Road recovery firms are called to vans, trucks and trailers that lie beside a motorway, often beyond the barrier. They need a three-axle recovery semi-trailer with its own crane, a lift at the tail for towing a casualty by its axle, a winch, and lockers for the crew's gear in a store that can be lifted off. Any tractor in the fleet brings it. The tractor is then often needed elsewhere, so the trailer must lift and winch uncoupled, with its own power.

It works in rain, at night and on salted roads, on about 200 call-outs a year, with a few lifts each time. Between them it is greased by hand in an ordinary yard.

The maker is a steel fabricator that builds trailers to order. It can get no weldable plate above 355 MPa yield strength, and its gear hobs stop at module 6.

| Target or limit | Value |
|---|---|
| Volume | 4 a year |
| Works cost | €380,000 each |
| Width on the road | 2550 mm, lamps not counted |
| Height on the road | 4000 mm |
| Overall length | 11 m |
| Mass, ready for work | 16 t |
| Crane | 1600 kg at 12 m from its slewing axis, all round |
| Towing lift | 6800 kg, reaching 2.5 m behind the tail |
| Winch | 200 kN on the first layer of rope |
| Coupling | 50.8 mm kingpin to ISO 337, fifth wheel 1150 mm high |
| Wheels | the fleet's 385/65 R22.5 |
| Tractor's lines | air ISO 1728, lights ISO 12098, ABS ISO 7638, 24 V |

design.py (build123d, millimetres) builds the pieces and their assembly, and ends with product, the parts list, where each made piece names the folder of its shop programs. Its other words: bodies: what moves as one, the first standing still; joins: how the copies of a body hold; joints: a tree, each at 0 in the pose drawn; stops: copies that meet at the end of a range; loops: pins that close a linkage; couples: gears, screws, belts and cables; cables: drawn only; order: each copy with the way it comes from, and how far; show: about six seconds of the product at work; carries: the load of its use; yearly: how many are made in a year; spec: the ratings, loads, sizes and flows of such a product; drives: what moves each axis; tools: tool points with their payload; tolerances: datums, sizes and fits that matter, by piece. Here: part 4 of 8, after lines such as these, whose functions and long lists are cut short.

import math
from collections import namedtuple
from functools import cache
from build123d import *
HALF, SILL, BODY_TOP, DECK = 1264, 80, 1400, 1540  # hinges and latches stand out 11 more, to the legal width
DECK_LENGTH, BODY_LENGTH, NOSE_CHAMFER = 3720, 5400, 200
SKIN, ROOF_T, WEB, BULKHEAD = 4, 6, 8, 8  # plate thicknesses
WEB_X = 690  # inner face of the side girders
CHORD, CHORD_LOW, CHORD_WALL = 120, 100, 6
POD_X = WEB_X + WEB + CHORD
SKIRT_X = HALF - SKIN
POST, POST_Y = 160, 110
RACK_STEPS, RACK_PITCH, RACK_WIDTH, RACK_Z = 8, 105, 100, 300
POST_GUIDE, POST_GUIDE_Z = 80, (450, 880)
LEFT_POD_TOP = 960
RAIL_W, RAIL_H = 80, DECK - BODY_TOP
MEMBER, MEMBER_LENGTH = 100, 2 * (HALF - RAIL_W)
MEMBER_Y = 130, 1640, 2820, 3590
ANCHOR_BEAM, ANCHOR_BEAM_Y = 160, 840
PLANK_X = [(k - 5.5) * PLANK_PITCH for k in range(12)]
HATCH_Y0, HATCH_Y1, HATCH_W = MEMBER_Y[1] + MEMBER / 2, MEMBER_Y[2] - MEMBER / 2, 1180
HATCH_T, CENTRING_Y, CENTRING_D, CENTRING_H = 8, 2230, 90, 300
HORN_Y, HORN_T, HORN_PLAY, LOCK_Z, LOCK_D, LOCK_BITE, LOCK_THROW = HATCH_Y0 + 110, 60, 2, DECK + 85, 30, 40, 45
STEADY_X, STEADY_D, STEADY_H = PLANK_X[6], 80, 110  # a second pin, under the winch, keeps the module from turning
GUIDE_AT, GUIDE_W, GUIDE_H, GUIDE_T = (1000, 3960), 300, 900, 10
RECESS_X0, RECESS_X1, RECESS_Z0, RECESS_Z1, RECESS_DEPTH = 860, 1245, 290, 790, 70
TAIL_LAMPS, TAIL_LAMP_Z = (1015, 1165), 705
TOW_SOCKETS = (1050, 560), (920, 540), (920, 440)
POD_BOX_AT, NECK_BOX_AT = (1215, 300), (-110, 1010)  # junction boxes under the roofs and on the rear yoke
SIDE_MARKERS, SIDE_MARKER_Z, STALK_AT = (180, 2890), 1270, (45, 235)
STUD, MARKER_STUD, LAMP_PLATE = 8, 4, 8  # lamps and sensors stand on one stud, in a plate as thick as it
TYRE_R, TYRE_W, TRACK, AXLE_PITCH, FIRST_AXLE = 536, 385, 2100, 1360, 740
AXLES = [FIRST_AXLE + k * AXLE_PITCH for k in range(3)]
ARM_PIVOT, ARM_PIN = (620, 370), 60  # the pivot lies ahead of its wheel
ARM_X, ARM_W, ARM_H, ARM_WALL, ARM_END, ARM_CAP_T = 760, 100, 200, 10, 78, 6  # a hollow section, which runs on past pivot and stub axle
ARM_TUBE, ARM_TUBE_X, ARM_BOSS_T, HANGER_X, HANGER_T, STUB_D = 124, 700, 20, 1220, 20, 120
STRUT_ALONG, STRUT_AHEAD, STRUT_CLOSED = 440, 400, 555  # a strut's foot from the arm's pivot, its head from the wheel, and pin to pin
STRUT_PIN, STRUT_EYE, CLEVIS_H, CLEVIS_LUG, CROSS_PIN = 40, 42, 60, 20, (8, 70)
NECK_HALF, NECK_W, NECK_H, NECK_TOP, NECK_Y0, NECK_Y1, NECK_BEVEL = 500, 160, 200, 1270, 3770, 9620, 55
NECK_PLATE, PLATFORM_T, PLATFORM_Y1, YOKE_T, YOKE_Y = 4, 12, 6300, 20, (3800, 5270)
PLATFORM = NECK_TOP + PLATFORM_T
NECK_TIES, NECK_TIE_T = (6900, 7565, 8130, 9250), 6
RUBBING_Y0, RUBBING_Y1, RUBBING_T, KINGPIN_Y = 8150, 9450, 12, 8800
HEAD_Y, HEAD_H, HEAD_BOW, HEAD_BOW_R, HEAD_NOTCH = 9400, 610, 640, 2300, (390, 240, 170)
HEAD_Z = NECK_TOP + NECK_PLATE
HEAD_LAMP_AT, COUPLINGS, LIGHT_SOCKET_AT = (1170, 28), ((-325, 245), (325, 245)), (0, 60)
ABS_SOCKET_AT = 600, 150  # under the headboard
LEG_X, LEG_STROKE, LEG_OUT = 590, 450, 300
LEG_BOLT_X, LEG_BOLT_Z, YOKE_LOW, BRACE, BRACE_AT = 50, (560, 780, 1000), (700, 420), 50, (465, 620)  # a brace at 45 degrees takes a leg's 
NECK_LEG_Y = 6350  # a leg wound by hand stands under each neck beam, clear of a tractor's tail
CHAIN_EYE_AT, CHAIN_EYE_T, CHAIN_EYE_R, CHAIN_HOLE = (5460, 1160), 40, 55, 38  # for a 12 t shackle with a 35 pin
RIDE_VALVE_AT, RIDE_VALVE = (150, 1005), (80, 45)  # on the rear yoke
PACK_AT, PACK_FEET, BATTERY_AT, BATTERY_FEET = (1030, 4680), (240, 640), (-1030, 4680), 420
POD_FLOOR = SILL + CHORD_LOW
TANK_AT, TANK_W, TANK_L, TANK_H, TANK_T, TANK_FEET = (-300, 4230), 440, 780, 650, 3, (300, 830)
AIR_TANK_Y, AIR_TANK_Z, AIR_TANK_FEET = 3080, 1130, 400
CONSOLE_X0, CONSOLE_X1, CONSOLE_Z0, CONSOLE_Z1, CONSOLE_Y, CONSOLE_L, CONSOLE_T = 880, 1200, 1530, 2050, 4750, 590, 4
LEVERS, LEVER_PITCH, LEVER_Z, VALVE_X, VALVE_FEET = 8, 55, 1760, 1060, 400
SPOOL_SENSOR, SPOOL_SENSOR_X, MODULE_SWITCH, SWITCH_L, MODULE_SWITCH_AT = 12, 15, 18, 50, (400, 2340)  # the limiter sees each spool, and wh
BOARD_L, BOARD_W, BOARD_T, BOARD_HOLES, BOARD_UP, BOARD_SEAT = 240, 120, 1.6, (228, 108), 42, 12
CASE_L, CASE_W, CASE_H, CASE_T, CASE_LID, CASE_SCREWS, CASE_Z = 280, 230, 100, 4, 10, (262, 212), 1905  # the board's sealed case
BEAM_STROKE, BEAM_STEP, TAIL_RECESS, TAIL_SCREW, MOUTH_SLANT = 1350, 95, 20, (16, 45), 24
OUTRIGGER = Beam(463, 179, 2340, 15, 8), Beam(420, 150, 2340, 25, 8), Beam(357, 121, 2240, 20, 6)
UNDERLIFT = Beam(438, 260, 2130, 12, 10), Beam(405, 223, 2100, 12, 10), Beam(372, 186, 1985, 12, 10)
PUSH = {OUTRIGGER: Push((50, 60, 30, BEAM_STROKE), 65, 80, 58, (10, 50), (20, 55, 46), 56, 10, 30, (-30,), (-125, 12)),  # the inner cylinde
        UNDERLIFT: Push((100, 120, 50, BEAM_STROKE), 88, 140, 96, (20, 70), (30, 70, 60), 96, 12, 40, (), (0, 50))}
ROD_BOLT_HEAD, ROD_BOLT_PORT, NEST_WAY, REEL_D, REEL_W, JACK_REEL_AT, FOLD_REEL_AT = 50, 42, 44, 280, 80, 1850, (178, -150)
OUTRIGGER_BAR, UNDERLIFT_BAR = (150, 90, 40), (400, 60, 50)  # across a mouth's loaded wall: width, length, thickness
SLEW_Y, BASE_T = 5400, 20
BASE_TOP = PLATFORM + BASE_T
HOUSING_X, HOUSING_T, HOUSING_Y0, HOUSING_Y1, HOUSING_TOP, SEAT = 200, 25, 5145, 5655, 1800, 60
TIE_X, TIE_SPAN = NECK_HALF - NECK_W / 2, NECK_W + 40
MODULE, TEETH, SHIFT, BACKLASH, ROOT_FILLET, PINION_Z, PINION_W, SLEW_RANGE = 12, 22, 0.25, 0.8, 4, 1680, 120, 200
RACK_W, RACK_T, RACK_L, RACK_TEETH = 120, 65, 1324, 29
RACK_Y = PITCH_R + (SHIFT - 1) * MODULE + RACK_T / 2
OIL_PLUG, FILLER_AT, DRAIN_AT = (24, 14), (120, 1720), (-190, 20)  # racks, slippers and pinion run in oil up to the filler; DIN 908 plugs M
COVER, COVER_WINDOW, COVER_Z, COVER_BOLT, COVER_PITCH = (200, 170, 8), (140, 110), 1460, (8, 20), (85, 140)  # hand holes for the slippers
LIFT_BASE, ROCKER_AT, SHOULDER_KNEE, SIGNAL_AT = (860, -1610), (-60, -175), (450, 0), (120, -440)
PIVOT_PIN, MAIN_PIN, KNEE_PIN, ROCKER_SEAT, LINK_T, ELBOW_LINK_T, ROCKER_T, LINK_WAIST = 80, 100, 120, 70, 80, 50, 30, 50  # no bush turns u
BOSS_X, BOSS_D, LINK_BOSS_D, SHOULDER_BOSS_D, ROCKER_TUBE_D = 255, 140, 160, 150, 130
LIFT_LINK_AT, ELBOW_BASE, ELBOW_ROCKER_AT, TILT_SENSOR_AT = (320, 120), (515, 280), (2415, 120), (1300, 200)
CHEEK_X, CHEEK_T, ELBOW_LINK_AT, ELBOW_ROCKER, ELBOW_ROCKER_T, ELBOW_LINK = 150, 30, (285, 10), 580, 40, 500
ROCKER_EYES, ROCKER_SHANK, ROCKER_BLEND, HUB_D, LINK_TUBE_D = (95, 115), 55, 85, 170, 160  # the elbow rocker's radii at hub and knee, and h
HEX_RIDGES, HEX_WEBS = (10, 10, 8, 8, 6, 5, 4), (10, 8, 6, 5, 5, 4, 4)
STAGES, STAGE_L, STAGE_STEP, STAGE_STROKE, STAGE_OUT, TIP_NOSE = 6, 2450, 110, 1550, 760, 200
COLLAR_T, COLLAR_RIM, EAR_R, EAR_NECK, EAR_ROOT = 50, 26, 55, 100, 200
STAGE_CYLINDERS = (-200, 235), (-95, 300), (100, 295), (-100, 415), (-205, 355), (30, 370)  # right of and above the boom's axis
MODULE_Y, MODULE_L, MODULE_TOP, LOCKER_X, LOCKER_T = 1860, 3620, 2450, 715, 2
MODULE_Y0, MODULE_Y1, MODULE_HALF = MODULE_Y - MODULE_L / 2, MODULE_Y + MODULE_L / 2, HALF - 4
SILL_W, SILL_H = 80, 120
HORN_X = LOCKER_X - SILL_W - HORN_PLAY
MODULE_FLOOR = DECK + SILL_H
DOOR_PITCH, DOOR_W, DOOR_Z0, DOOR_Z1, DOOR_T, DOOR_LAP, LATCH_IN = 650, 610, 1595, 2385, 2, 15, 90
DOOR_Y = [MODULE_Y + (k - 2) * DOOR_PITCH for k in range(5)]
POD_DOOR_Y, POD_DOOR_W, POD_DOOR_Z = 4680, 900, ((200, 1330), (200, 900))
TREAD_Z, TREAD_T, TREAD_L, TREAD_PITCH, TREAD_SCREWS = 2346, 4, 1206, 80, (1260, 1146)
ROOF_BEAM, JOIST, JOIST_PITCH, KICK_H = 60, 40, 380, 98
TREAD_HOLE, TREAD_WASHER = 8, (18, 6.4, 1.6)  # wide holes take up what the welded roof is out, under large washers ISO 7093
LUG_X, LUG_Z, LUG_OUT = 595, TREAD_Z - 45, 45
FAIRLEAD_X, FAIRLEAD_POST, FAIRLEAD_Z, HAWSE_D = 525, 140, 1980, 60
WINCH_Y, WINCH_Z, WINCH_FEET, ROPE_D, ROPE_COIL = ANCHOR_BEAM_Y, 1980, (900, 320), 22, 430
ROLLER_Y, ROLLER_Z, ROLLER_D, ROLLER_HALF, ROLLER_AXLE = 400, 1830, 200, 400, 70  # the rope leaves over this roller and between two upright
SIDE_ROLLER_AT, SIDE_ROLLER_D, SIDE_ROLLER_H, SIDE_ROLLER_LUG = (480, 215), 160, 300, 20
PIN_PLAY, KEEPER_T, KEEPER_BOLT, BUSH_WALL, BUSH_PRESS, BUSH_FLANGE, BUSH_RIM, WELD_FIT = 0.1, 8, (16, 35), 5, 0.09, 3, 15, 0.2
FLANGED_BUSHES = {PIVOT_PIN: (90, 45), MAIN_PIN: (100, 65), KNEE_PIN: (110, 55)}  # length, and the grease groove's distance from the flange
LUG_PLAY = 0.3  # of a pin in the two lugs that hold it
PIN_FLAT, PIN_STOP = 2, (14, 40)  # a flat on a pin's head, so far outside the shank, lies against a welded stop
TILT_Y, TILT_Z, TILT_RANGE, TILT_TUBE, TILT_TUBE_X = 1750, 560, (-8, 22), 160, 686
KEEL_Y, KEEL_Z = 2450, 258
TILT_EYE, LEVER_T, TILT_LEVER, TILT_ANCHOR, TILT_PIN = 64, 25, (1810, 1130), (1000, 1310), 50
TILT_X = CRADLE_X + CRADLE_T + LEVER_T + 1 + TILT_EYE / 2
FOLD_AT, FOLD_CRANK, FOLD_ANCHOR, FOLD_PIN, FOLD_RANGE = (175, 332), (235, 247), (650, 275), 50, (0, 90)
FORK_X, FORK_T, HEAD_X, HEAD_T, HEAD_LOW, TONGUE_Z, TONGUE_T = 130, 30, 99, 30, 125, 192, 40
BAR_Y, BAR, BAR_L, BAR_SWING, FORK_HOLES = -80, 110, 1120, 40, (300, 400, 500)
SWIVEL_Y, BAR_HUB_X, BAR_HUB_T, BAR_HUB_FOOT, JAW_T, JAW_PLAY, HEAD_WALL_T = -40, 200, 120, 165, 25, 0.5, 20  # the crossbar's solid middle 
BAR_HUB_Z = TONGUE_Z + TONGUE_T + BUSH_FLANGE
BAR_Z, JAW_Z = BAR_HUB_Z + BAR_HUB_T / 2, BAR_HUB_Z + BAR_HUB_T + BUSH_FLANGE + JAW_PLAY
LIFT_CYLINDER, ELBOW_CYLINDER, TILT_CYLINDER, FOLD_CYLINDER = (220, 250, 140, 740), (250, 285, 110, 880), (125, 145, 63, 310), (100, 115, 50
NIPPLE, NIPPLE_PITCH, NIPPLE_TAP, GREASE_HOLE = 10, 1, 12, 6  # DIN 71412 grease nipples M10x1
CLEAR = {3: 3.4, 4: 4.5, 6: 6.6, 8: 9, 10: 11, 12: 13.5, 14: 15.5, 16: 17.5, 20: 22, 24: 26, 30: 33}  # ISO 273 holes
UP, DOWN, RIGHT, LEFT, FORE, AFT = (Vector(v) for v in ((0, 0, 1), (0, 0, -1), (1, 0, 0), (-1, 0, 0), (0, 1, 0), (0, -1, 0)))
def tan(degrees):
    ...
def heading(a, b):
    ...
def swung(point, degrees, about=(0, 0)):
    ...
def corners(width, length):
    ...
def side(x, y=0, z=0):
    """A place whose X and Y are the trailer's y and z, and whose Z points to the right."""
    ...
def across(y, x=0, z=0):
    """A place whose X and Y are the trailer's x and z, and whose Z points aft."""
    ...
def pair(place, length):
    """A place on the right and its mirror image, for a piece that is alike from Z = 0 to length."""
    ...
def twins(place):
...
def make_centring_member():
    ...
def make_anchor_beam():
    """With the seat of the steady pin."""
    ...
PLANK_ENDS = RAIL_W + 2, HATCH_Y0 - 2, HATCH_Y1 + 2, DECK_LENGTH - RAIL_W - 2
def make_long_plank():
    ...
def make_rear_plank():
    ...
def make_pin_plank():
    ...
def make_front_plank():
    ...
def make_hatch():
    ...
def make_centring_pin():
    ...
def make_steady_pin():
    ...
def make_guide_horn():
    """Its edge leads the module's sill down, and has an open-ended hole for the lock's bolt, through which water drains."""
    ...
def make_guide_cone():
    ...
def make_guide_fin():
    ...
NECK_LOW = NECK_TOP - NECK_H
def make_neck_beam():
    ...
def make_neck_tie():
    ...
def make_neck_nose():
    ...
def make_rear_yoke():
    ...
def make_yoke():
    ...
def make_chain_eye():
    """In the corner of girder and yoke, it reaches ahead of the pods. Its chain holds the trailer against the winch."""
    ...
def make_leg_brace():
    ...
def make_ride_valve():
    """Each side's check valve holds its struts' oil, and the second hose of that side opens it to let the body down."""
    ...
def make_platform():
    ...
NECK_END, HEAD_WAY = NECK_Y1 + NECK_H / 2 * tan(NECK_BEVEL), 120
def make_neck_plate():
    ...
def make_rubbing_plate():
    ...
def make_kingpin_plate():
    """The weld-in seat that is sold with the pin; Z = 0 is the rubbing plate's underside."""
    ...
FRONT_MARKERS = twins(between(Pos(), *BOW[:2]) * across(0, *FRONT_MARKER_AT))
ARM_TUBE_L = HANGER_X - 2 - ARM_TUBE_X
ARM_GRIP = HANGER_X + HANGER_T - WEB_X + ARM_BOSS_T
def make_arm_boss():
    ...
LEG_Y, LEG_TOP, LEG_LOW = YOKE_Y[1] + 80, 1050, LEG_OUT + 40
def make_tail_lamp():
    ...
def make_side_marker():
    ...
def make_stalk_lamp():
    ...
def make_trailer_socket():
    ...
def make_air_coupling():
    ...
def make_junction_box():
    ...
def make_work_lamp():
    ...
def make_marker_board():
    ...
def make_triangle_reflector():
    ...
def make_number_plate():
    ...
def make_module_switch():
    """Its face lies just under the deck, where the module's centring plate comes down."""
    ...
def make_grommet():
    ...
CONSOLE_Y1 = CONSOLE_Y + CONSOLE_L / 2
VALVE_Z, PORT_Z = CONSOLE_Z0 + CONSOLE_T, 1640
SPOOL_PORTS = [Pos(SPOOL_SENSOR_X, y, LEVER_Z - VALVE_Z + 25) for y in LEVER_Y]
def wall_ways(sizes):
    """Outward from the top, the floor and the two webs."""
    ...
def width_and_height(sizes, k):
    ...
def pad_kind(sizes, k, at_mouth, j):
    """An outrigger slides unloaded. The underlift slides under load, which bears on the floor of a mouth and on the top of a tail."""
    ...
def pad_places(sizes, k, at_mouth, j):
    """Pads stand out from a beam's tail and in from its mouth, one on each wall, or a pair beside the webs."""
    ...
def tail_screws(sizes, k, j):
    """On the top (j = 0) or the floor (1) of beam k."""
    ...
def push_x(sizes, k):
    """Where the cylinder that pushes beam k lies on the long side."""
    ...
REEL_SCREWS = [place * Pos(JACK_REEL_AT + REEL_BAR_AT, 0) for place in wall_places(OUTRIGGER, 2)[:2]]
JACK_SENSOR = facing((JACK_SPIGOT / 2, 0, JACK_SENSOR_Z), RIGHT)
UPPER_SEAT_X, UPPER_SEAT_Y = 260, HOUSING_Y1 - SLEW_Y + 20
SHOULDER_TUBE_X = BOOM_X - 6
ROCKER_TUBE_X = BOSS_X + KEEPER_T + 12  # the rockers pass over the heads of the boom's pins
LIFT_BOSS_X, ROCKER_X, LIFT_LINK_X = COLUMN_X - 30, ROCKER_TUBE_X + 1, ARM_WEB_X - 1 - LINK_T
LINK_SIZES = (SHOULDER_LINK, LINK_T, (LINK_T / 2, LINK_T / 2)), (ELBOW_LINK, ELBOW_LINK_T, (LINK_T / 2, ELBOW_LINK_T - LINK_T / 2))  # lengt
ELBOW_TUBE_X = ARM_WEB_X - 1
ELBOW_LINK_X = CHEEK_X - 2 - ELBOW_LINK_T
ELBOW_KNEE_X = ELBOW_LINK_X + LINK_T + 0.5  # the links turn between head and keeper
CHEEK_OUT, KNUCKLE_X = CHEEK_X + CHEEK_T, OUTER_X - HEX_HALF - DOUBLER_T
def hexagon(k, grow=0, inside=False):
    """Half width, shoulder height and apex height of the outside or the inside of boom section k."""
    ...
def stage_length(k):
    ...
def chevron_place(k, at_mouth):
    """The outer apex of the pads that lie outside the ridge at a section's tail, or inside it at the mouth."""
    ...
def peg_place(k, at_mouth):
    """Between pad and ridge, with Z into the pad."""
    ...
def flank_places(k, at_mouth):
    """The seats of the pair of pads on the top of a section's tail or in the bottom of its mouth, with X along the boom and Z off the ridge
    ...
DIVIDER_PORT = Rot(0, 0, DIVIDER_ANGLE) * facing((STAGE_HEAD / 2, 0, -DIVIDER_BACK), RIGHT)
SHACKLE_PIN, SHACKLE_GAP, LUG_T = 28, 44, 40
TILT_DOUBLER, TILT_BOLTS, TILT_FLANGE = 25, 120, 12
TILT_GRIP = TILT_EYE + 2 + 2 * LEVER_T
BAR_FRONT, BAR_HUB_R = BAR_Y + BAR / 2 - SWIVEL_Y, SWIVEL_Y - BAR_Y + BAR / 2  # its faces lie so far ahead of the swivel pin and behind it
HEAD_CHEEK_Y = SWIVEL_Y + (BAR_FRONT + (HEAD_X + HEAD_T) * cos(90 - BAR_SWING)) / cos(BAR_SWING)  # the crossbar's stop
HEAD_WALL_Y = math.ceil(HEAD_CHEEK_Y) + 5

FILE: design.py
def make_tilt_pin():
    return pin(TILT_PIN, TILT_GRIP)


def make_tilt_barrel():
    return eye_barrel(TILT_CYLINDER, TILT_CLOSED, TILT_PIN, TILT_EYE, False)


def make_tilt_rod():
    return eye_rod(TILT_CYLINDER, TILT_CLOSED, TILT_PIN, TILT_EYE)


FOLD_EYE = 45


def make_fold_fork():
    """Notched round the head of the crank's pin."""
    low, high = (KEEL_Z + s * (UNDERLIFT[2].short / 2 - UNDERLIFT[2].flange) for s in (-1, 1))
    crank, end = heading(FOLD_AT, FOLD_CRANK), FOLD_ANCHOR[0] + FOLD_EYE
    foot = FOLD_AT[0] + (low - FOLD_AT[1]) / tan(crank)
    shape = wrapped([(*FOLD_AT, FOLD_EYE), swung((60, 0), crank, FOLD_AT), (foot, low), (end, low), (end, high), (STAGE_END_Y - 5, high), (STAGE_END_Y - 25, high + UNDERLIFT[2].flange)])
    return plate(shape, FORK_T, [(*FOLD_AT, FOLD_PIN + LUG_PLAY), (*FOLD_ANCHOR, FOLD_PIN + LUG_PLAY), (*FOLD_CRANK, FOLD_PIN + 24)])


def make_head_cheek():
    """Deepest at the throat behind the crossbar, which is rounded. Under load its heel stands against the end stage's floor."""
    heel, throat = KEEL_Z - UNDERLIFT[2].short / 2, (HEAD_CHEEK_Y, BAR_HUB_Z - 20)
    shape = wrapped([(BAR_Y, TONGUE_Z - 10), (HEAD_CHEEK_Y - 30, HEAD_LOW), (FOLD_AT[0], HEAD_LOW), (STAGE_END_Y - 25, heel), (STAGE_END_Y, heel), (STAGE_END_Y, FOLD_CRANK[1] + 35), (*FOLD_AT, FOLD_EYE), (HEAD_CHEEK_Y, JAW_Z + JAW_T),
                     throat, (BAR_Y, throat[1])])
    return plate(rounded(shape, [(*throat, 20)]), HEAD_T, [(*p, FOLD_PIN + LUG_PLAY) for p in (FOLD_AT, FOLD_CRANK)])


def jaw(end, t):
    return plate(outline(symmetric([(HEAD_X, SWIVEL_Y - 85, 60), (HEAD_X, end)])), t, [(0, SWIVEL_Y, PIVOT_PIN)])


def make_head_tongue():
    return jaw(HEAD_WALL_Y + HEAD_WALL_T + 10, TONGUE_T)


def make_head_jaw():
    """It holds the swivel pin's upper end, and passes under the cradle's face."""
    return jaw(FOLD_AT[0] - 10, JAW_T)


def make_head_wall():
    """Behind the crossbar, it ties the jaw to the tongue and the cheeks to each other."""
    return plate(rectangle(-HEAD_X, HEAD_X, TONGUE_Z + TONGUE_T, JAW_Z), HEAD_WALL_T)


def make_fold_pin():
    return pin(FOLD_PIN, 2 * (FORK_X + FORK_T))


def make_fold_crank_pin():
    return pin(FOLD_PIN, 2 * (HEAD_X + HEAD_T))


def make_fold_barrel():
    return eye_barrel(FOLD_CYLINDER, FOLD_CLOSED, FOLD_PIN, 2 * FORK_X - 2, False)


def make_fold_rod():
    return eye_rod(FOLD_CYLINDER, FOLD_CLOSED, FOLD_PIN, 2 * HEAD_X - 2)


BAR_NIPPLE = facing((0, -BAR_HUB_R, BAR_HUB_T / 2), AFT)


def make_crossbar_hub():
    """The crossbar's solid middle, which swells round the swivel pin; the grease comes in between its two bushes."""
    right = [(BAR_HUB_X, -BAR_HUB_R), (BAR_HUB_X, BAR_FRONT), (BAR_HUB_FOOT, BAR_FRONT)]
    shape = wrapped([*right, (0, 0, BAR_HUB_R), *[(-x, y) for x, y in reversed(right)]])
    return greased(plate(shape, BAR_HUB_T, [(0, 0, PIVOT_PIN + 2 * BUSH_WALL)]), [BAR_NIPPLE], BAR_HUB_R)


@cache
def make_swivel_bush():
    return bush(PIVOT_PIN, BAR_HUB_T / 2 + BUSH_FLANGE - GREASE_HOLE, flange=BUSH_FLANGE)


def make_crossbar():
    """One arm, with three sockets for a lifting fork."""
    return drilled(box_tube(BAR, BAR, 12, BAR_L / 2 - BAR_HUB_X), [(facing((0, BAR / 2, x - BAR_HUB_X), FORE), 40, BAR) for x in FORK_HOLES])


def make_crossbar_cap():
    return plate(rectangle(-BAR / 2 + 5, BAR / 2 - 5, -BAR / 2 + 5, BAR / 2 - 5, 18), 6)


SWIVEL_GRIP = JAW_Z + JAW_T - TONGUE_Z


def make_swivel_pin():
    return pin(PIVOT_PIN, SWIVEL_GRIP, True)


# ---------------------------------------------------------------- locker module

SILL_X = LOCKER_X - SILL_W / 2
SILL_L = MODULE_L - 2 * SILL_W
LOCKER_IN = MODULE_HALF - LOCKER_T
TREAD_Y = [MODULE_Y + k * TREAD_L for k in (-1, 0, 1)]
TREAD_BOLTS = [Pos(x, y + v, TREAD_Z + TREAD_T) for y in TREAD_Y for x, v in corners(*TREAD_SCREWS)]
ROOF_BEAM_Y = [y + s * TREAD_SCREWS[1] / 2 for y in TREAD_Y for s in (-1, 1)]
WINCH_BEAM_Y = [WINCH_Y + s * WINCH_FEET[1] / 2 for s in (-1, 1)] + [ROLLER_Y]
FAIRLEAD_Y = MODULE_Y0 + SILL_W / 2
DIVIDER_Y = [y + DOOR_PITCH / 2 for y in DOOR_Y[:-1]]


def make_end_sill():
    return box_tube(SILL_W, SILL_H, 5, 2 * LOCKER_IN)


def make_long_sill():
    """Along Z, which runs aft, with the guide of a lock's bolt."""
    way = facing((SILL_W / 2, LOCK_Z - DECK - SILL_H / 2, MODULE_Y1 - SILL_W - HORN_Y), RIGHT)
    return drilled(box_tube(SILL_W, SILL_H, 5, SILL_L), [(way, LOCK_D + 1, SILL_W)])


LOCK_L, LOCK_COLLAR = 90, 15

def make_lock_housing():
    r, chamber = LOCK_D / 2 + 0.05, 10 + LOCK_COLLAR + LOCK_THROW
    return turned([(r, 0), (25, 0), (25, LOCK_L), (r, LOCK_L), (r, chamber), (21, chamber), (21, 10), (r, 10)])


def make_lock_bolt():
    """Drawn shot, with its knob in the locker."""
    r, tip = LOCK_D / 2, HORN_X - LOCK_BITE - LOCKER_X
    return turned([(0, tip), (r - 4, tip), (r, tip + 4), (r, 10), (20.95, 10), (20.95, 10 + LOCK_COLLAR), (r, 10 + LOCK_COLLAR), (r, LOCK_L + 25), (28, LOCK_L + 30), (28, LOCK_L + 45), (0, LOCK_L + 50)])


def make_hose_coupler():
    return unit([(-35, 35, -30, 30, 0, 80, 6)])


WINCH_BEAM_L, WINCH_BEAM_WALL = 2 * (LOCKER_X - SILL_W), 10


def make_winch_beam():
    """Two carry the winch and a third the rope's roller; their bolts pass the lower wall and bear under the upper."""
    places = [(WINCH_BEAM_L + s * WINCH_FEET[0]) / 2 for s in (1, -1)]
    holes = [(facing((0, SILL_H / 2, z), FORE), CLEAR[20], WINCH_BEAM_WALL) for z in places] + [(facing((0, -SILL_H / 2, z), AFT), 36, WINCH_BEAM_WALL) for z in places]
    return drilled(box_tube(SILL_H, SILL_H, WINCH_BEAM_WALL, WINCH_BEAM_L), holes)


def make_centring_plate():
    return plate(rectangle(-WINCH_BEAM_L / 2, WINCH_BEAM_L / 2, -170, 170), 20, [(0, 0, CENTRING_D + 2)])


def make_steady_plate():
    """Between the winch's beams, with a slot along the trailer for the steady pin."""
    half = (WINCH_FEET[1] - SILL_H) / 2
    return plate(rectangle(-150, 150, -half, half), 20, windows=[(0, 0, STEADY_D + 2, STEADY_D + 30, STEADY_D / 2)])


def make_locker_shell():
    """Outer wall and top in one, folded along Z, with five door openings."""
    openings = [(Location(Plane((MODULE_HALF, (DOOR_Z0 + DOOR_Z1) / 2, y - MODULE_Y0), UP, RIGHT)), DOOR_W - 2 * DOOR_LAP, DOOR_Z1 - DOOR_Z0 - 2 * DOOR_LAP, 10) for y in DOOR_Y]
    return folded([(MODULE_HALF, DECK + 2), (MODULE_HALF, MODULE_TOP), (LOCKER_X - 3, MODULE_TOP)], LOCKER_T, 3, MODULE_L, windows=openings)


def make_locker_back():
    return plate(rectangle(MODULE_Y0, MODULE_Y1, MODULE_FLOOR, MODULE_TOP - LOCKER_T), 3)


LOCKER_FLOOR = DOOR_Z0 - 10


def make_locker_floor():
    return plate(rectangle(LOCKER_X, LOCKER_IN, MODULE_Y0 + SILL_W, MODULE_Y1 - SILL_W), 3)


def locker_wall(low):
    top = MODULE_TOP - LOCKER_T
    return plate(outline([(LOCKER_X, low), (LOCKER_IN, low), (LOCKER_IN, top, 4), (LOCKER_X, top)]), LOCKER_T)


def make_locker_end():
    return locker_wall(MODULE_FLOOR)


def make_locker_divider():
    return locker_wall(LOCKER_FLOOR + 3)


ROOF_BEAM_L = 2 * (LOCKER_X - 3)


def make_roof_beam():
    tube = box_tube(ROOF_BEAM, ROOF_BEAM + 30, 6, ROOF_BEAM_L)
    return drilled(tube, [(facing((0, ROOF_BEAM / 2 + 15, (ROOF_BEAM_L + s * TREAD_SCREWS[0]) / 2), FORE), 6, 6) for s in (1, -1)])


def make_roof_joist():
    return box_tube(JOIST, JOIST, 3, ROOF_BEAM_L)


def tread(width, length, holes=()):
    """A coarser pattern."""
    columns, rows = int(width / TREAD_PITCH), int(length / TREAD_PITCH) - 1
    bar = plate(outline([(-42, 0), (0, -9), (42, 0), (0, 9)]), 3)
    bars = [Pos((i - (columns - 1) / 2) * TREAD_PITCH, (j - (rows - 1) / 2) * TREAD_PITCH, TREAD_T) * Rot(0, 0, 45 if (i + j) % 2 else -45) * bar for i in range(columns) for j in range(rows)]
    return plate(rectangle(-width / 2, width / 2, -length / 2 + 1, length / 2 - 1), TREAD_T, holes).fuse(*bars)


def make_tread_plate():
    return tread(ROOF_BEAM_L - 4, TREAD_L, [(*p, TREAD_HOLE) for p in corners(*TREAD_SCREWS)])


def make_tread_washer():
    return sleeve(*TREAD_WASHER)


def make_kick_strip():
    return tread(KICK_H, len(TREAD_Y) * TREAD_L)


def make_fairlead_post():
    return box_tube(FAIRLEAD_POST, SILL_W, 6, FAIRLEAD_Z - MODULE_FLOOR)


def make_fairlead_beam():
    return box_tube(SILL_W, SILL_H, 6, 2 * (FAIRLEAD_X + FAIRLEAD_POST))


def make_hawse_bar():
    return turned([(0, 0), (HAWSE_D / 2, 0), (HAWSE_D / 2, 2 * FAIRLEAD_X), (0, 2 * FAIRLEAD_X)])


def make_roller_stand():
    """Two feet and the axle between them, about the roller's axis X."""
    low, x = MODULE_FLOOR - ROLLER_Z, WINCH_FEET[0] / 2
    feet = [(s * x - 50, s * x + 50, -SILL_H / 2, SILL_H / 2, low, 60, 10) for s in (1, -1)]
    return unit(feet, [(facing((-x, 0, 0), RIGHT), ROLLER_AXLE, 2 * x)], [(Pos(s * x, 0, low) * FLIP, 20, 50) for s in (1, -1)])


def make_rope_roller():
    return sleeve(ROLLER_D, ROLLER_AXLE + PIN_PLAY, 2 * ROLLER_HALF - 2 * PIN_PLAY)


def make_side_roller_bracket():
    """Two lugs, which reach aft to a post's front, and the axle between them along Z."""
    (x, y), root = SIDE_ROLLER_AT, FAIRLEAD_X + 12
    lug = plate(wrapped([(0, 0, 55), (root - x, FAIRLEAD_Y + SILL_W / 2 - y), (root + FAIRLEAD_POST - 24 - x, FAIRLEAD_Y + SILL_W / 2 - y)]), SIDE_ROLLER_LUG)
    with BuildPart() as part:
        with Locations((0, 0, 0), (0, 0, SIDE_ROLLER_H - SIDE_ROLLER_LUG)):
            add(lug)
        Cylinder(ROLLER_AXLE / 2, SIDE_ROLLER_H, align=(Align.CENTER, Align.CENTER, Align.MIN))
    return part.part


def make_side_roller():
    return sleeve(SIDE_ROLLER_D, ROLLER_AXLE + PIN_PLAY, SIDE_ROLLER_H - 2 * SIDE_ROLLER_LUG - 2 * PIN_PLAY)


DRUM_HALF = 350


def make_winch_frame():
    """About the drum's axis X, with motor and brake on one side and the gear on the other."""
    low = MODULE_FLOOR - WINCH_Z
    ends = [(s * WINCH_FEET[0] / 2 - 95, s * WINCH_FEET[0] / 2 + 95, -210, 210, low, 200, 20) for s in (1, -1)]
    rounds = [(facing((-DRUM_HALF - 5, 0, 0), RIGHT), 120, 2 * DRUM_HALF + 10), (facing((WINCH_FEET[0] / 2 + 95, 0, 0), RIGHT), 170, 150), (facing((-WINCH_FEET[0] / 2 - 95, 0, 0), LEFT), 340, 110)]
    return unit(ends, rounds, [(Pos(x, y, low) * FLIP, 20, 50) for x, y in corners(*WINCH_FEET)])


def make_winch_drum():
    """With its rope wound on."""
    end = DRUM_HALF + 4.9
    return turned([(60.05, -end), (260, -end), (260, 20 - end), (ROPE_COIL / 2, 20 - end), (ROPE_COIL / 2, end - 20), (260, end - 20), (260, end), (60.05, end)])


# ---------------------------------------------------------------- doors

HINGE_R, HINGE_L, LATCH = 5, 600, (100, 90)


def door(width, height):
    """From its hinge edge along X, about its middle in Y."""
    return plate(rectangle(0, width, -height / 2, height / 2, 6), DOOR_T, windows=[(width - LATCH_IN, 0, LATCH[0] + 0.6, LATCH[1] + 0.6, 6)])


def make_locker_door():
    return door(DOOR_W, DOOR_Z1 - DOOR_Z0)


def make_engine_door():
    return door(POD_DOOR_W, POD_DOOR_Z[0][1] - POD_DOOR_Z[0][0])


def make_battery_door():
    return door(POD_DOOR_W, POD_DOOR_Z[1][1] - POD_DOOR_Z[1][0])


HINGE_AT = -HINGE_R - 1, 0, HINGE_R + 0.5


def make_hinge_frame_leaf():
    x, _, z = HINGE_AT
    knuckles = [(facing((x, s * HINGE_L / 2, z), AFT * s), 2 * HINGE_R, 100) for s in (1, -1)]
    leaves = [(x - 20, x, *sorted((s * HINGE_L / 2, s * (HINGE_L / 2 - 100))), 0, 2, 0) for s in (1, -1)]
    return unit(leaves, knuckles + [(facing((x, -HINGE_L / 2, z), FORE), 5, HINGE_L)])


def make_hinge_door_leaf():
    x, _, z = HINGE_AT
    half = HINGE_L / 2 - 100.1
    return unit([(x + 3, 20, -half, half, DOOR_T, DOOR_T + 2, 0)], [(facing((x, -half, z), FORE), 2 * HINGE_R, 2 * half)], [(facing((x, half, z), FORE), 5.1, 2 * half)])


def make_latch_housing():
    x, y = LATCH[0] / 2, LATCH[1] / 2
    return unit([(-x, x, -y, y, 0, DOOR_T + 3, 6), (-x - 10, x + 10, -y - 10, y + 10, -2, 0, 6)], [(Pos(0, 0, -8), 40, 6)], [(Pos(0, 0, DOOR_T + 3), 14.1, 20)])


def make_latch_cam():
    """Handle, spindle and the tongue that turns behind the door's frame."""
    return unit([(-35, 35, -10, 10, DOOR_T + 3.1, DOOR_T + 9, 5), (-14, LATCH_IN - 2, -12, 12, -12, -8.1, 4), (LATCH_IN - 26, LATCH_IN - 2, -12, 12, -8.1, -SKIN - 0.1, 4)], [(Pos(0, 0, -9), 14, 12.2 + DOOR_T)])


# ---------------------------------------------------------------- places of the copies; of a pair, 1 is on the right and 2 on the left


def pairs(places, length):
    return [p for place in places for p in pair(place, length)]


def all_twins(places):
    return [p for place in places for p in twins(place)]


def bush_places(frame, half):
    return [frame * Pos(0, 0, -half), frame * Pos(0, 0, half) * FLIP]


def about_deck(place):
    return [place, Pos(0, DECK_LENGTH) * Rot(0, 0, 180) * place]


def pin_from_right(frame, at, half):
    return frame * Pos(*at, -half), 2 * half


def pin_from_left(frame, at, half):
    return frame * Pos(*at, half) * FLIP, 2 * half


def cylinder_places(frame, base, end, closed):
    """The places of a pinned cylinder's barrel and rod."""
    barrel = between(frame, base, end) * Z_ALONG_X
    return barrel, barrel * Pos(0, 0, math.dist(base, end) - closed)


ON_EDGE = Location(Plane((0, 0, 0), DOWN, AFT))  # Y along the X of its frame, Z to the right of that
KNUCKLE_PLAN = OUTER * Rot(-90, 0, 0)
SLEW = Pos(0, SLEW_Y)
RACKS = [SLEW * Rot(0, 0, turn) * Pos(0, -RACK_Y, PINION_Z) for turn in (0, 180)]
PISTONS = [place * facing((s * RACK_L / 2, 0, 0), RIGHT * s) for place in RACKS for s in (1, -1)]
SLEW_FLANGES = [SLEW * Rot(0, 0, turn) * side(HOUSING_X + HOUSING_T, 0, PINION_Z) for turn in (0, 180)]
SLEW_TUBES = [flange * Pos(s * RACK_Y, 0) for s in (-1, 1) for flange in SLEW_FLANGES]
LIFT = cylinder_places(COLUMN, LIFT_BASE, SHOULDER_KNEE, LIFT_CLOSED)
ELBOW = cylinder_places(INNER, ELBOW_BASE, ELBOW_KNEE, ELBOW_CLOSED)
TILTS = [cylinder_places(side(s * TILT_X), TILT_ANCHOR, TILT_LEVER, TILT_CLOSED) for s in (1, -1)]
FOLD = cylinder_places(side(0), FOLD_ANCHOR, FOLD_CRANK, FOLD_CLOSED)
SHOULDER_ROCKER, ELBOW_ROCKER_PLACE = between(COLUMN, ROCKER_AT, SHOULDER_KNEE), between(INNER, ELBOW_ROCKER_AT, ELBOW_KNEE)
LINKS = between(COLUMN, SHOULDER_KNEE, LIFT_LINK_TOP), between(INNER, ELBOW_KNEE, ELBOW_LINK_TOP)
LINK_FACES = [face for place, x in zip(LINKS, (LIFT_LINK_X, ELBOW_LINK_X)) for face in (place * Pos(0, 0, -x) * FLIP, place * Pos(0, 0, x))]  # the inner faces of the four links, with Z outward
LINK_PLATES = list(zip(LINK_FACES, [sizes for sizes in LINK_SIZES for _ in range(2)]))
KNEE_BUSHES = [face * Pos(x, 0, z - LINK_T / 2) * Rot(0, 0, turn) for face, (length, _, middles) in LINK_PLATES for x, z, turn in zip((0, length), middles, (180, 0))]

# The bushed tubes: the middle, with X toward the grease nipples, the diameters outside and of the pin, and half the length
Tube = namedtuple("Tube", "middle d pin half")
TUBES = {"Shoulder tube-1": Tube(COLUMN, BOSS_D, MAIN_PIN, SHOULDER_TUBE_X), "Elbow tube-1": Tube(OUTER * Rot(0, 0, -90), BOSS_D, MAIN_PIN, ELBOW_TUBE_X),
         "Tilt tube-1": Tube(side(0, TILT_Y, TILT_Z) * FLIP, TILT_TUBE, PIVOT_PIN, TILT_TUBE_X), "Rocker tube-1": Tube(COLUMN * Pos(*ROCKER_AT) * Rot(0, 0, 200), ROCKER_TUBE_D, PIVOT_PIN, ROCKER_TUBE_X),
         "Rocker hub-1": Tube(ELBOW_ROCKER_PLACE * Rot(0, 0, 180), HUB_D, KNEE_PIN, ELBOW_TUBE_X)}
TUBE_ENDS = [tube.middle * Pos(0, 0, -tube.half) for tube in TUBES.values()]
TUBE_BUSHES = {d: [place for tube in TUBES.values() if tube.pin == d for place in bush_places(tube.middle, tube.half)] for d in FLANGED_BUSHES}
ARM_TUBES = all_twins(side(ARM_TUBE_X + ARM_TUBE_L / 2, *at) * Rot(0, 0, -60) for at in ARM_PIVOTS)
BAR_HUB = Pos(0, SWIVEL_Y, BAR_HUB_Z)

# The grease nipples, each with the copy that it is screwed into
NIPPLES = [
    *[(f"Arm tube-{n}", middle * facing((ARM_TUBE / 2, 0, 0), RIGHT)) for n, middle in enumerate(ARM_TUBES, 1)],
    *[(name, tube.middle * facing((tube.d / 2, 0, z), RIGHT)) for name, tube in TUBES.items() for z in over_grooves(tube.pin, tube.half)],
    *[(name, face * nipple) for name, (face, (length, _, middles)) in zip(("Shoulder link-1", "Shoulder link-2", "Elbow link-1", "Elbow link-2"), LINK_PLATES) for nipple in link_nipples(length, middles)],
    *[(f"Housing wall-{n}", place) for n, place in enumerate(twins(side(HOUSING_X + HOUSING_T, SLEW_Y, BASE_TOP + SEAT / 2)), 1)],
    ("Upper seat-1", side(UPPER_SEAT_X, SLEW_Y, HOUSING_TOP + SEAT / 2)),
    ("Crossbar hub-1", BAR_HUB * BAR_NIPPLE),
]

# Suspension: each arm along Z from its pivot's end, and the pins of its strut in the side view
ARMS = [between(side(s * ARM_X), pivot, (y, TYRE_R)) * Pos(-ARM_END, 0) * Z_ALONG_X for y, pivot in zip(AXLES, ARM_PIVOTS) for s in (1, -1)]
ARM_HEADING = heading(ARM_PIVOT, (0, TYRE_R))
STRUT_HEADS = [(y + STRUT_AHEAD, BODY_TOP - CHORD - CLEVIS_H) for y in AXLES]
STRUT_FEET = [swung((STRUT_ALONG, -ARM_H / 2 - CLEVIS_H), ARM_HEADING, pivot) for pivot in ARM_PIVOTS]
STRUTS = [cylinder_places(side(s * ARM_X), head, foot, STRUT_CLOSED) for head, foot in zip(STRUT_HEADS, STRUT_FEET) for s in (1, -1)]
CLEVISES = all_twins(side(ARM_X, *at) * Rot(0, 0, turn) for pins, turn in ((STRUT_HEADS, 90), (STRUT_FEET, ARM_HEADING + 90)) for at in pins)

# Pins by the diameter under their keeper: the place of the head, and the length to the keeper
PINS = {
    KNEE_PIN: [pin_from_left(INNER, ELBOW_KNEE, ELBOW_KNEE_X), pin_from_left(OUTER, ELBOW_LINK_AT, CHEEK_OUT), pin_from_right(INNER, LIFT_LINK_AT, BOSS_X), pin_from_left(INNER, ELBOW_ROCKER_AT, BOSS_X)],
    MAIN_PIN: [pin_from_right(COLUMN, (0, 0), BOSS_X), pin_from_right(COLUMN, LIFT_BASE, BOSS_X), pin_from_left(OUTER, (0, 0), BOSS_X), pin_from_right(INNER, ELBOW_BASE, BOSS_X)],
    PIVOT_PIN: [(Pos(0, SWIVEL_Y, JAW_Z + JAW_T) * FLIP, SWIVEL_GRIP)],
    ROCKER_SEAT: [end(COLUMN, at, ROCKER_X + ROCKER_T) for at in (ROCKER_AT, SHOULDER_KNEE) for end in (pin_from_left, pin_from_right)],
    ARM_PIN: [(place, ARM_GRIP) for place in all_twins(side(HANGER_X + HANGER_T, *p) * FLIP for p in ARM_PIVOTS)],
    TILT_PIN: [*[(place, TILT_GRIP) for place in all_twins(side(TILT_X - TILT_GRIP / 2, *p) for p in (TILT_LEVER, TILT_ANCHOR))],
               *[pin_from_right(side(0), at, FORK_X + FORK_T) for at in (FOLD_AT, FOLD_ANCHOR)], pin_from_right(side(0), FOLD_CRANK, HEAD_X + HEAD_T)],
}
PIN_STOPS = [place * Pos(d / 2 + PIN_FLAT + LUG_PLAY, 0, -KEEPER_T) for d, start in ((KNEE_PIN, 1), (MAIN_PIN, 0), (ARM_PIN, 0), (PIVOT_PIN, 0)) for place, _ in PINS[d][start:]]


def pin_ends(pins, beyond=0):
    return [place * Pos(0, 0, grip + beyond) for place, grip in pins]


def pushes(nests, sizes, back=0):
    """The places of the gland faces of the nests' cylinders or, a beam back, of their rods' ends."""
    return [nest[k - back] * Pos(push_x(sizes, k), 0, TAIL_RECESS + PUSH[sizes].plate) * FLIP for nest in nests for k in (1, 2)]


def gland_screws(nests, sizes):
    return [place * Pos(s * PUSH[sizes].bolts / 2, 0, PUSH[sizes].plate) for place in pushes(nests, sizes) for s in (1, -1)]


def webs(nests, sizes, k):
    return [nest[k] * Pos(wall_ways(sizes)[3] * j * (width_and_height(sizes, k)[0] - sizes[k].web)) for nest in nests for j in (0, 1)]


def flanges(k):
    """The top and the floor of an underlift's beam are alike; a hole that takes no peg lets water out."""
    return [NESTS[2][k] * Rot(0, 0, turn) for turn in (0, 180)]


def nest_pads(piece):
    return [pad for pad in NEST_PADS if pad.piece == piece]


NEST_SIZES = OUTRIGGER, OUTRIGGER, UNDERLIFT
Pad = namedtuple("Pad", "piece nest beam at_mouth wall place")
NEST_PADS = [Pad(pad_kind(sizes, k, at_mouth, j), i, k, at_mouth, j, NESTS[i][k] * place) for i, sizes in enumerate(NEST_SIZES) for k, at_mouth in ((0, True), (1, False), (1, True), (2, False))
             for j in range(4) for place in pad_places(sizes, k, at_mouth, j)]
PEGGED_PADS = [pad for pad in NEST_PADS if pad.piece != "Underlift pad"]
TAIL_SCREWS = [nest[k] * p for nest, sizes in zip(NESTS, NEST_SIZES) for k in range(3) for j in (0, 1) for p in tail_screws(sizes, k, j)] + [nest[2] * p for nest in NESTS[:2] for p in REEL_SCREWS]
FOLD_REEL = NESTS[2][0] * Pos(0, *FOLD_REEL_AT) * Rot(0, 0, 90)
PRESSURE_SENSORS = [barrel * port for (barrel, _), cylinder in ((LIFT, LIFT_CYLINDER), (ELBOW, ELBOW_CYLINDER)) for port in sensor_ports(cylinder, MAIN_PIN)] + [p * JACK_SENSOR for p in JACKS]
OUTRIGGER_BARS = [nest[k] * Location(Plane((OUTRIGGER[k].long / 2, OUTRIGGER_BAR[0] / 2, OUTRIGGER[k].length), DOWN, AFT)) for nest in NESTS[:2] for k in (0, 1)]
UNDERLIFT_BARS = [NESTS[2][k] * Location(Plane((UNDERLIFT_BAR[0] / 2, -UNDERLIFT[k].short / 2, UNDERLIFT[k].length), DOWN, LEFT)) for k in (0, 1)]
HALVES = [[stage, stage * Rot(0, 0, 180)] for stage in STAGE]
WEBS = [[half * side(hexagon(k)[0] - HEX_WEBS[k]) for half in halves] for k, halves in enumerate(HALVES)]
COLLAR_Z = STAGE_L - COLLAR_T
PAD_SEATS = [seat for k in range(1, STAGES + 1) for seat in ((k, False), (k - 1, True))]  # each extension's own tail, and the mouth that it runs in
BOOM_PADS = [HALVES[k][at_mouth] * place for k, at_mouth in PAD_SEATS for place in flank_places(k, at_mouth)]
GUIDE_PADS = [HALVES[k][not at_mouth] * chevron_place(k, at_mouth) for k, at_mouth in PAD_SEATS]
BOOM_PEGS = [HALVES[k][not at_mouth] * peg_place(k, at_mouth) for k, at_mouth in PAD_SEATS]
STAGE_BARRELS = [STAGE[k] * Pos(*at, COLLAR_Z) * Rot(0, 0, 180 * (k == 0)) for k, at in enumerate(STAGE_CYLINDERS)]
STAGE_RODS = [STAGE[k + 1] * Pos(*at, COLLAR_Z - STAGE_STEP) for k, at in enumerate(STAGE_CYLINDERS)]
COVERS = twins(side(HOUSING_X + HOUSING_T, SLEW_Y, COVER_Z))
OIL_PLUGS = [*twins(side(HOUSING_X + HOUSING_T, SLEW_Y + DRAIN_AT[0], BASE_TOP + DRAIN_AT[1])), across(HOUSING_Y0, *FILLER_AT), STAGE_BARRELS[-1] * DIVIDER_PORT]
TIP_LUG_Z = stage_length(STAGES) - 70
LUGS = [place for y, turn in ((ROOF_BEAM_Y[0] - ROOF_BEAM / 2, 180), (ROOF_BEAM_Y[-1] + ROOF_BEAM / 2, 0)) for place in pair(side(LUG_X - LUG_T / 2, y, LUG_Z) * Rot(0, 0, turn), LUG_T)]
SHACKLES = [Pos(spot(lug, LUG_OUT, 0, LUG_T / 2)) for lug in LUGS]
DOORS = [(place, DOOR_W) for place in all_twins(Location(Plane((MODULE_HALF, y + DOOR_W / 2, (DOOR_Z0 + DOOR_Z1) / 2), AFT, RIGHT)) for y in DOOR_Y)]
DOORS += [(Location(Plane((way.X * HALF, POD_DOOR_Y + POD_DOOR_W / 2, sum(z) / 2), AFT, way)), POD_DOOR_W) for way, z in zip((RIGHT, LEFT), POD_DOOR_Z)]
LATCHES = [place * Pos(width - LATCH_IN, 0) for place, width in DOORS]
PLANK_ROWS = [x for x in PLANK_X if abs(x) > HATCH_W / 2], [x for x in PLANK_X if abs(x) < HATCH_W / 2]
LEGS = [Pos(s * LEG_X, LEG_Y) for s in (1, -1)]
NECK_LEGS = [Pos(s * TIE_X, NECK_LEG_Y) * Rot(0, 0, turn) for s, turn in ((1, 0), (-1, 180))]
AIR_TANKS = twins(Location(Plane((WEB_X, AIR_TANK_Y, AIR_TANK_Z), FORE, LEFT)))
TRUNNIONS = twins(side(WEB_X + WEB + TILT_DOUBLER, TILT_Y, TILT_Z) * FLIP)
HEADBOARD = Pos(0, HEAD_Y, HEAD_Z)
BOW_MARKERS = [HEADBOARD * Pos(0, 0, SKIN) * place for place in FRONT_MARKERS]
TANK = Pos(*TANK_AT, PLATFORM)
PACK, BATTERY = Pos(*PACK_AT, POD_FLOOR + WEB), Pos(*BATTERY_AT, POD_FLOOR + WEB)
CONSOLE = across(CONSOLE_Y1)
SPOOL_SENSORS = [Pos(VALVE_X, CONSOLE_Y, VALVE_Z) * port for port in SPOOL_PORTS]
CASE = side(CONSOLE_X0 + CONSOLE_T, CONSOLE_Y, CASE_Z)
BOARD = CASE * Pos(0, BOARD_UP, BOARD_SEAT)
WINCH = Pos(0, WINCH_Y, WINCH_Z)
ROLLER = Pos(0, ROLLER_Y, ROLLER_Z)
SIDE_ROLLERS = pair(Pos(*SIDE_ROLLER_AT, (MODULE_FLOOR + FAIRLEAD_Z - SIDE_ROLLER_H) / 2), SIDE_ROLLER_H)
WINCH_BOLTS = [(x, WINCH_Y + y) for x, y in corners(*WINCH_FEET)] + [(s * WINCH_FEET[0] / 2, ROLLER_Y) for s in (1, -1)]
KINGPIN = Pos(0, KINGPIN_Y, NECK_LOW - RUBBING_T)
SILL_Z = DECK + SILL_H / 2
LOCKS = twins(side(LOCKER_X, HORN_Y, LOCK_Z))
COUPLER = Pos(330, MODULE_Y1 - SILL_W / 2, MODULE_FLOOR)

if __name__ == "__main__":
    PIECE = cache(lambda make: make())
    assembly = Compound(children=[
        *[p * PIECE(make_girder_web) for p in pair(side(WEB_X), WEB)],  # Girder web
        *[across(BODY_LENGTH - SKIN, s * (POD_X - CHORD / 2), BODY_TOP - CHORD / 2) * PIECE(make_top_chord) for s in (1, -1)],  # Top chord
        *[across(BODY_LENGTH - SKIN, s * (POD_X - CHORD / 2), SILL + CHORD_LOW / 2) * PIECE(make_bottom_chord) for s in (1, -1)],  # Bottom chord
        *[Pos(s * (POD_X - POST / 2), POST_Y + POST / 2, SILL) * PIECE(make_rear_post) for s in (1, -1)],  # Rear post
        *[p * PIECE(make_post_rack) for p in pair(side(WEB_X, POST_Y, RACK_Z), RACK_WIDTH)],  # Post rack
        *[Pos(s * (POD_X - POST - POST_GUIDE / 2), POST_Y + POST - POST_GUIDE / 2, POST_GUIDE_Z[0]) * PIECE(make_post_guide) for s in (1, -1)],  # Post guide
        *[Pos(s * (POD_X - POST / 2), POST_Y + POST / 2, SILL - 20) * PIECE(make_post_shoe) for s in (1, -1)],  # Post shoe
        *[across(POST_Y, s * (POD_X - POST / 2), 235) * PIECE(make_lock_pin) for s in (1, -1)],  # Lock pin
        *[across(POST_Y, s * (POD_X - POST / 2), 1215) * PIECE(make_work_lamp_plate) for s in (1, -1)],  # Work lamp plate
        *[across(POST_Y - LAMP_PLATE, s * (POD_X - POST / 2), 1215) * PIECE(make_work_lamp) for s in (1, -1)],  # Work lamp

        *[p * PIECE(make_bulkhead) for p in pairs((across(y + BULKHEAD) for y in BULKHEADS), BULKHEAD)],  # Bulkhead
        *[p * PIECE(make_pivot_hanger) for p in pairs((side(HANGER_X, *at) for at in ARM_PIVOTS), HANGER_T)],  # Pivot hanger
        *[p * PIECE(make_arm_boss) for p in pairs((side(WEB_X - ARM_BOSS_T, *at) for at in ARM_PIVOTS), ARM_BOSS_T)],  # Arm boss
        *[p * make_grommet() for p in pairs((side(WEB_X, *way) for way in TUNNEL_WAYS), WEB)],  # Grommet
        Pos(0, 0, BODY_TOP - ROOF_T) * make_right_roof(),  # Right roof-1
        pair(Pos(0, 0, BODY_TOP - ROOF_T), ROOF_T)[1] * make_left_roof(),  # Left roof-1
        pair(Pos(0, 0, LEFT_POD_TOP - SKIN), SKIN)[1] * make_left_pod_lid(),  # Left pod lid-1
        *[p * PIECE(make_pod_floor) for p in pair(Pos(0, 0, POD_FLOOR), WEB)],  # Pod floor
        Pos(0, 0, SILL) * make_right_pod_nose(),  # Right pod nose-1
        pair(Pos(0, 0, SILL), LEFT_POD_TOP - SILL)[1] * make_left_pod_nose(),  # Left pod nose-1
        side(SKIRT_X) * make_right_skirt(),  # Right skirt-1
        side(-HALF) * make_left_skirt(),  # Left skirt-1
        *[p * PIECE(make_tail_panel) for p in pair(across(SKIN), SKIN)],  # Tail panel
        *[p * PIECE(make_tail_return) for p in pair(side(POD_X), SKIN)],  # Tail return
        side(TRAY_X0) * make_right_lamp_recess(),  # Right lamp recess-1
        side(-SKIRT_X) * make_left_lamp_recess(),  # Left lamp recess-1
        *[across(RECESS_DEPTH, s * x, TAIL_LAMP_Z) * PIECE(make_tail_lamp) for x in TAIL_LAMPS for s in (1, -1)],  # Tail lamp
        across(RECESS_DEPTH, *TOW_SOCKETS[0]) * make_trailer_socket(),  # Tow socket-1
        HEADBOARD * Pos(*LIGHT_SOCKET_AT, HEAD_H) * make_trailer_socket(),  # Light socket-1
        HEADBOARD * Pos(*ABS_SOCKET_AT) * FLIP * make_trailer_socket(),  # ABS socket-1
        *[p * PIECE(make_air_coupling) for p in [across(RECESS_DEPTH, *at) for at in TOW_SOCKETS[1:]] + [HEADBOARD * Pos(*at, HEAD_H) for at in COUPLINGS]],  # Line coupling
        *[across(0, s * 1150, 1095) * PIECE(make_marker_board) for s in (1, -1)],  # Marker board
        *[across(0, s * 1185, 120) * PIECE(make_triangle_reflector) for s in (1, -1)],  # Triangle reflector
        across(RECESS_DEPTH, -1050, 500) * make_number_plate(),  # Number plate-1
        *[p * PIECE(make_junction_box) for p in [*twins(Pos(*POD_BOX_AT, BODY_TOP - ROOF_T) * FLIP), across(YOKE_Y[0] - YOKE_T, *NECK_BOX_AT)]],  # Junction box
        *[p * PIECE(make_side_marker) for p in all_twins(side(HALF, y, SIDE_MARKER_Z) for y in SIDE_MARKERS) + BOW_MARKERS],  # Side marker
        *[p * PIECE(make_stalk_lamp) for p in twins(side(HALF, *STALK_AT))],  # Stalk lamp
        *[p * PIECE(make_side_rail) for p in about_deck(across(DECK_LENGTH - RAIL_W / 2, HALF - RAIL_W / 2, DECK - RAIL_H / 2))],  # Side rail
        *[p * PIECE(make_end_rail) for p in about_deck(side(RAIL_W / 2 - HALF, DECK_LENGTH - RAIL_W / 2, DECK - RAIL_H / 2))],  # End rail
        *[side(-MEMBER_LENGTH / 2, y, BODY_TOP + MEMBER / 2) * PIECE(make_deck_member) for y in MEMBER_Y],  # Deck member
        side(-POD_X, CENTRING_Y, BODY_TOP + MEMBER / 2) * make_centring_member(),  # Centring member-1
        side(-WEB_X, ANCHOR_BEAM_Y, BODY_TOP - ANCHOR_BEAM / 2) * make_anchor_beam(),  # Anchor beam-1
        *[across(PLANK_ENDS[3], x, DECK) * PIECE(make_long_plank) for x in PLANK_ROWS[0]],  # Long plank
        *[across(PLANK_ENDS[1], x, DECK) * PIECE(make_rear_plank) for x in PLANK_ROWS[1] if x != STEADY_X],  # Rear plank
        across(PLANK_ENDS[1], STEADY_X, DECK) * make_pin_plank(),  # Pin plank-1
        *[across(PLANK_ENDS[3], x, DECK) * PIECE(make_front_plank) for x in PLANK_ROWS[1]],  # Front plank
        *[Pos(x, y, DECK) * make_sunk_screw(6, 50) for y in MEMBER_Y for x in PLANK_X],  # Plank screw
        side(-HATCH_W / 2) * make_hatch(),  # Hatch-1
        *[Pos(s * MODULE_SWITCH_AT[0], MODULE_SWITCH_AT[1], DECK - HATCH_T) * FLIP * PIECE(make_module_switch) for s in (1, -1)],  # Module switch
        Pos(0, CENTRING_Y, DECK) * make_centring_pin(),  # Centring pin-1
        Pos(STEADY_X, ANCHOR_BEAM_Y, DECK) * make_steady_pin(),  # Steady pin-1
        *[p * PIECE(make_guide_horn) for p in pair(across(HORN_Y + HORN_T / 2, HORN_X, DECK), HORN_T)],  # Guide horn
        side(GUIDE_AT[0] - GUIDE_T / 2, GUIDE_AT[1], BODY_TOP) * make_guide_cone(),  # Guide cone-1
        *[Pos(*GUIDE_AT, BODY_TOP) * Rot(0, 0, turn) * across(GUIDE_T / 2) * PIECE(make_guide_fin) for turn in (0, 180)],  # Guide fin
        across(YOKE_Y[0]) * make_rear_yoke(),  # Rear yoke-1
        across(YOKE_Y[1]) * make_yoke(),  # Yoke-1
        *[p * PIECE(make_chain_eye) for p in pair(side(WEB_X - CHAIN_EYE_T), CHAIN_EYE_T)],  # Chain eye
        *[Pos(s * BRACE_AT[0], YOKE_Y[1] - YOKE_T, BRACE_AT[1]) * Location(Plane((0, 0, 0), UP + FORE, UP + AFT)) * PIECE(make_leg_brace) for s in (1, -1)],  # Leg brace
        across(YOKE_Y[0], *RIDE_VALVE_AT) * FLIP * make_ride_valve(),  # Ride valve-1
        *[p * PIECE(make_neck_beam) for p in twins(Location(Plane((NECK_HALF - NECK_W / 2, NECK_Y0, NECK_TOP - NECK_H / 2), UP, FORE)))],  # Neck beam
        *[across(y) * PIECE(make_neck_tie) for y in NECK_TIES],  # Neck tie
        Pos(0, 2 * NECK_Y1 - NECK_END, NECK_LOW) * Rot(90 - NECK_BEVEL, 0, 0) * Location(Plane((0, 0, 0), FORE, DOWN)) * make_neck_nose(),  # Neck nose-1
        Pos(0, 0, NECK_TOP) * make_platform(),  # Platform-1
        Pos(0, 0, NECK_TOP) * make_neck_plate(),  # Neck plate-1
        Pos(0, 0, NECK_LOW - RUBBING_T) * make_rubbing_plate(),  # Rubbing plate-1
        KINGPIN * make_kingpin_plate(),  # Kingpin plate-1
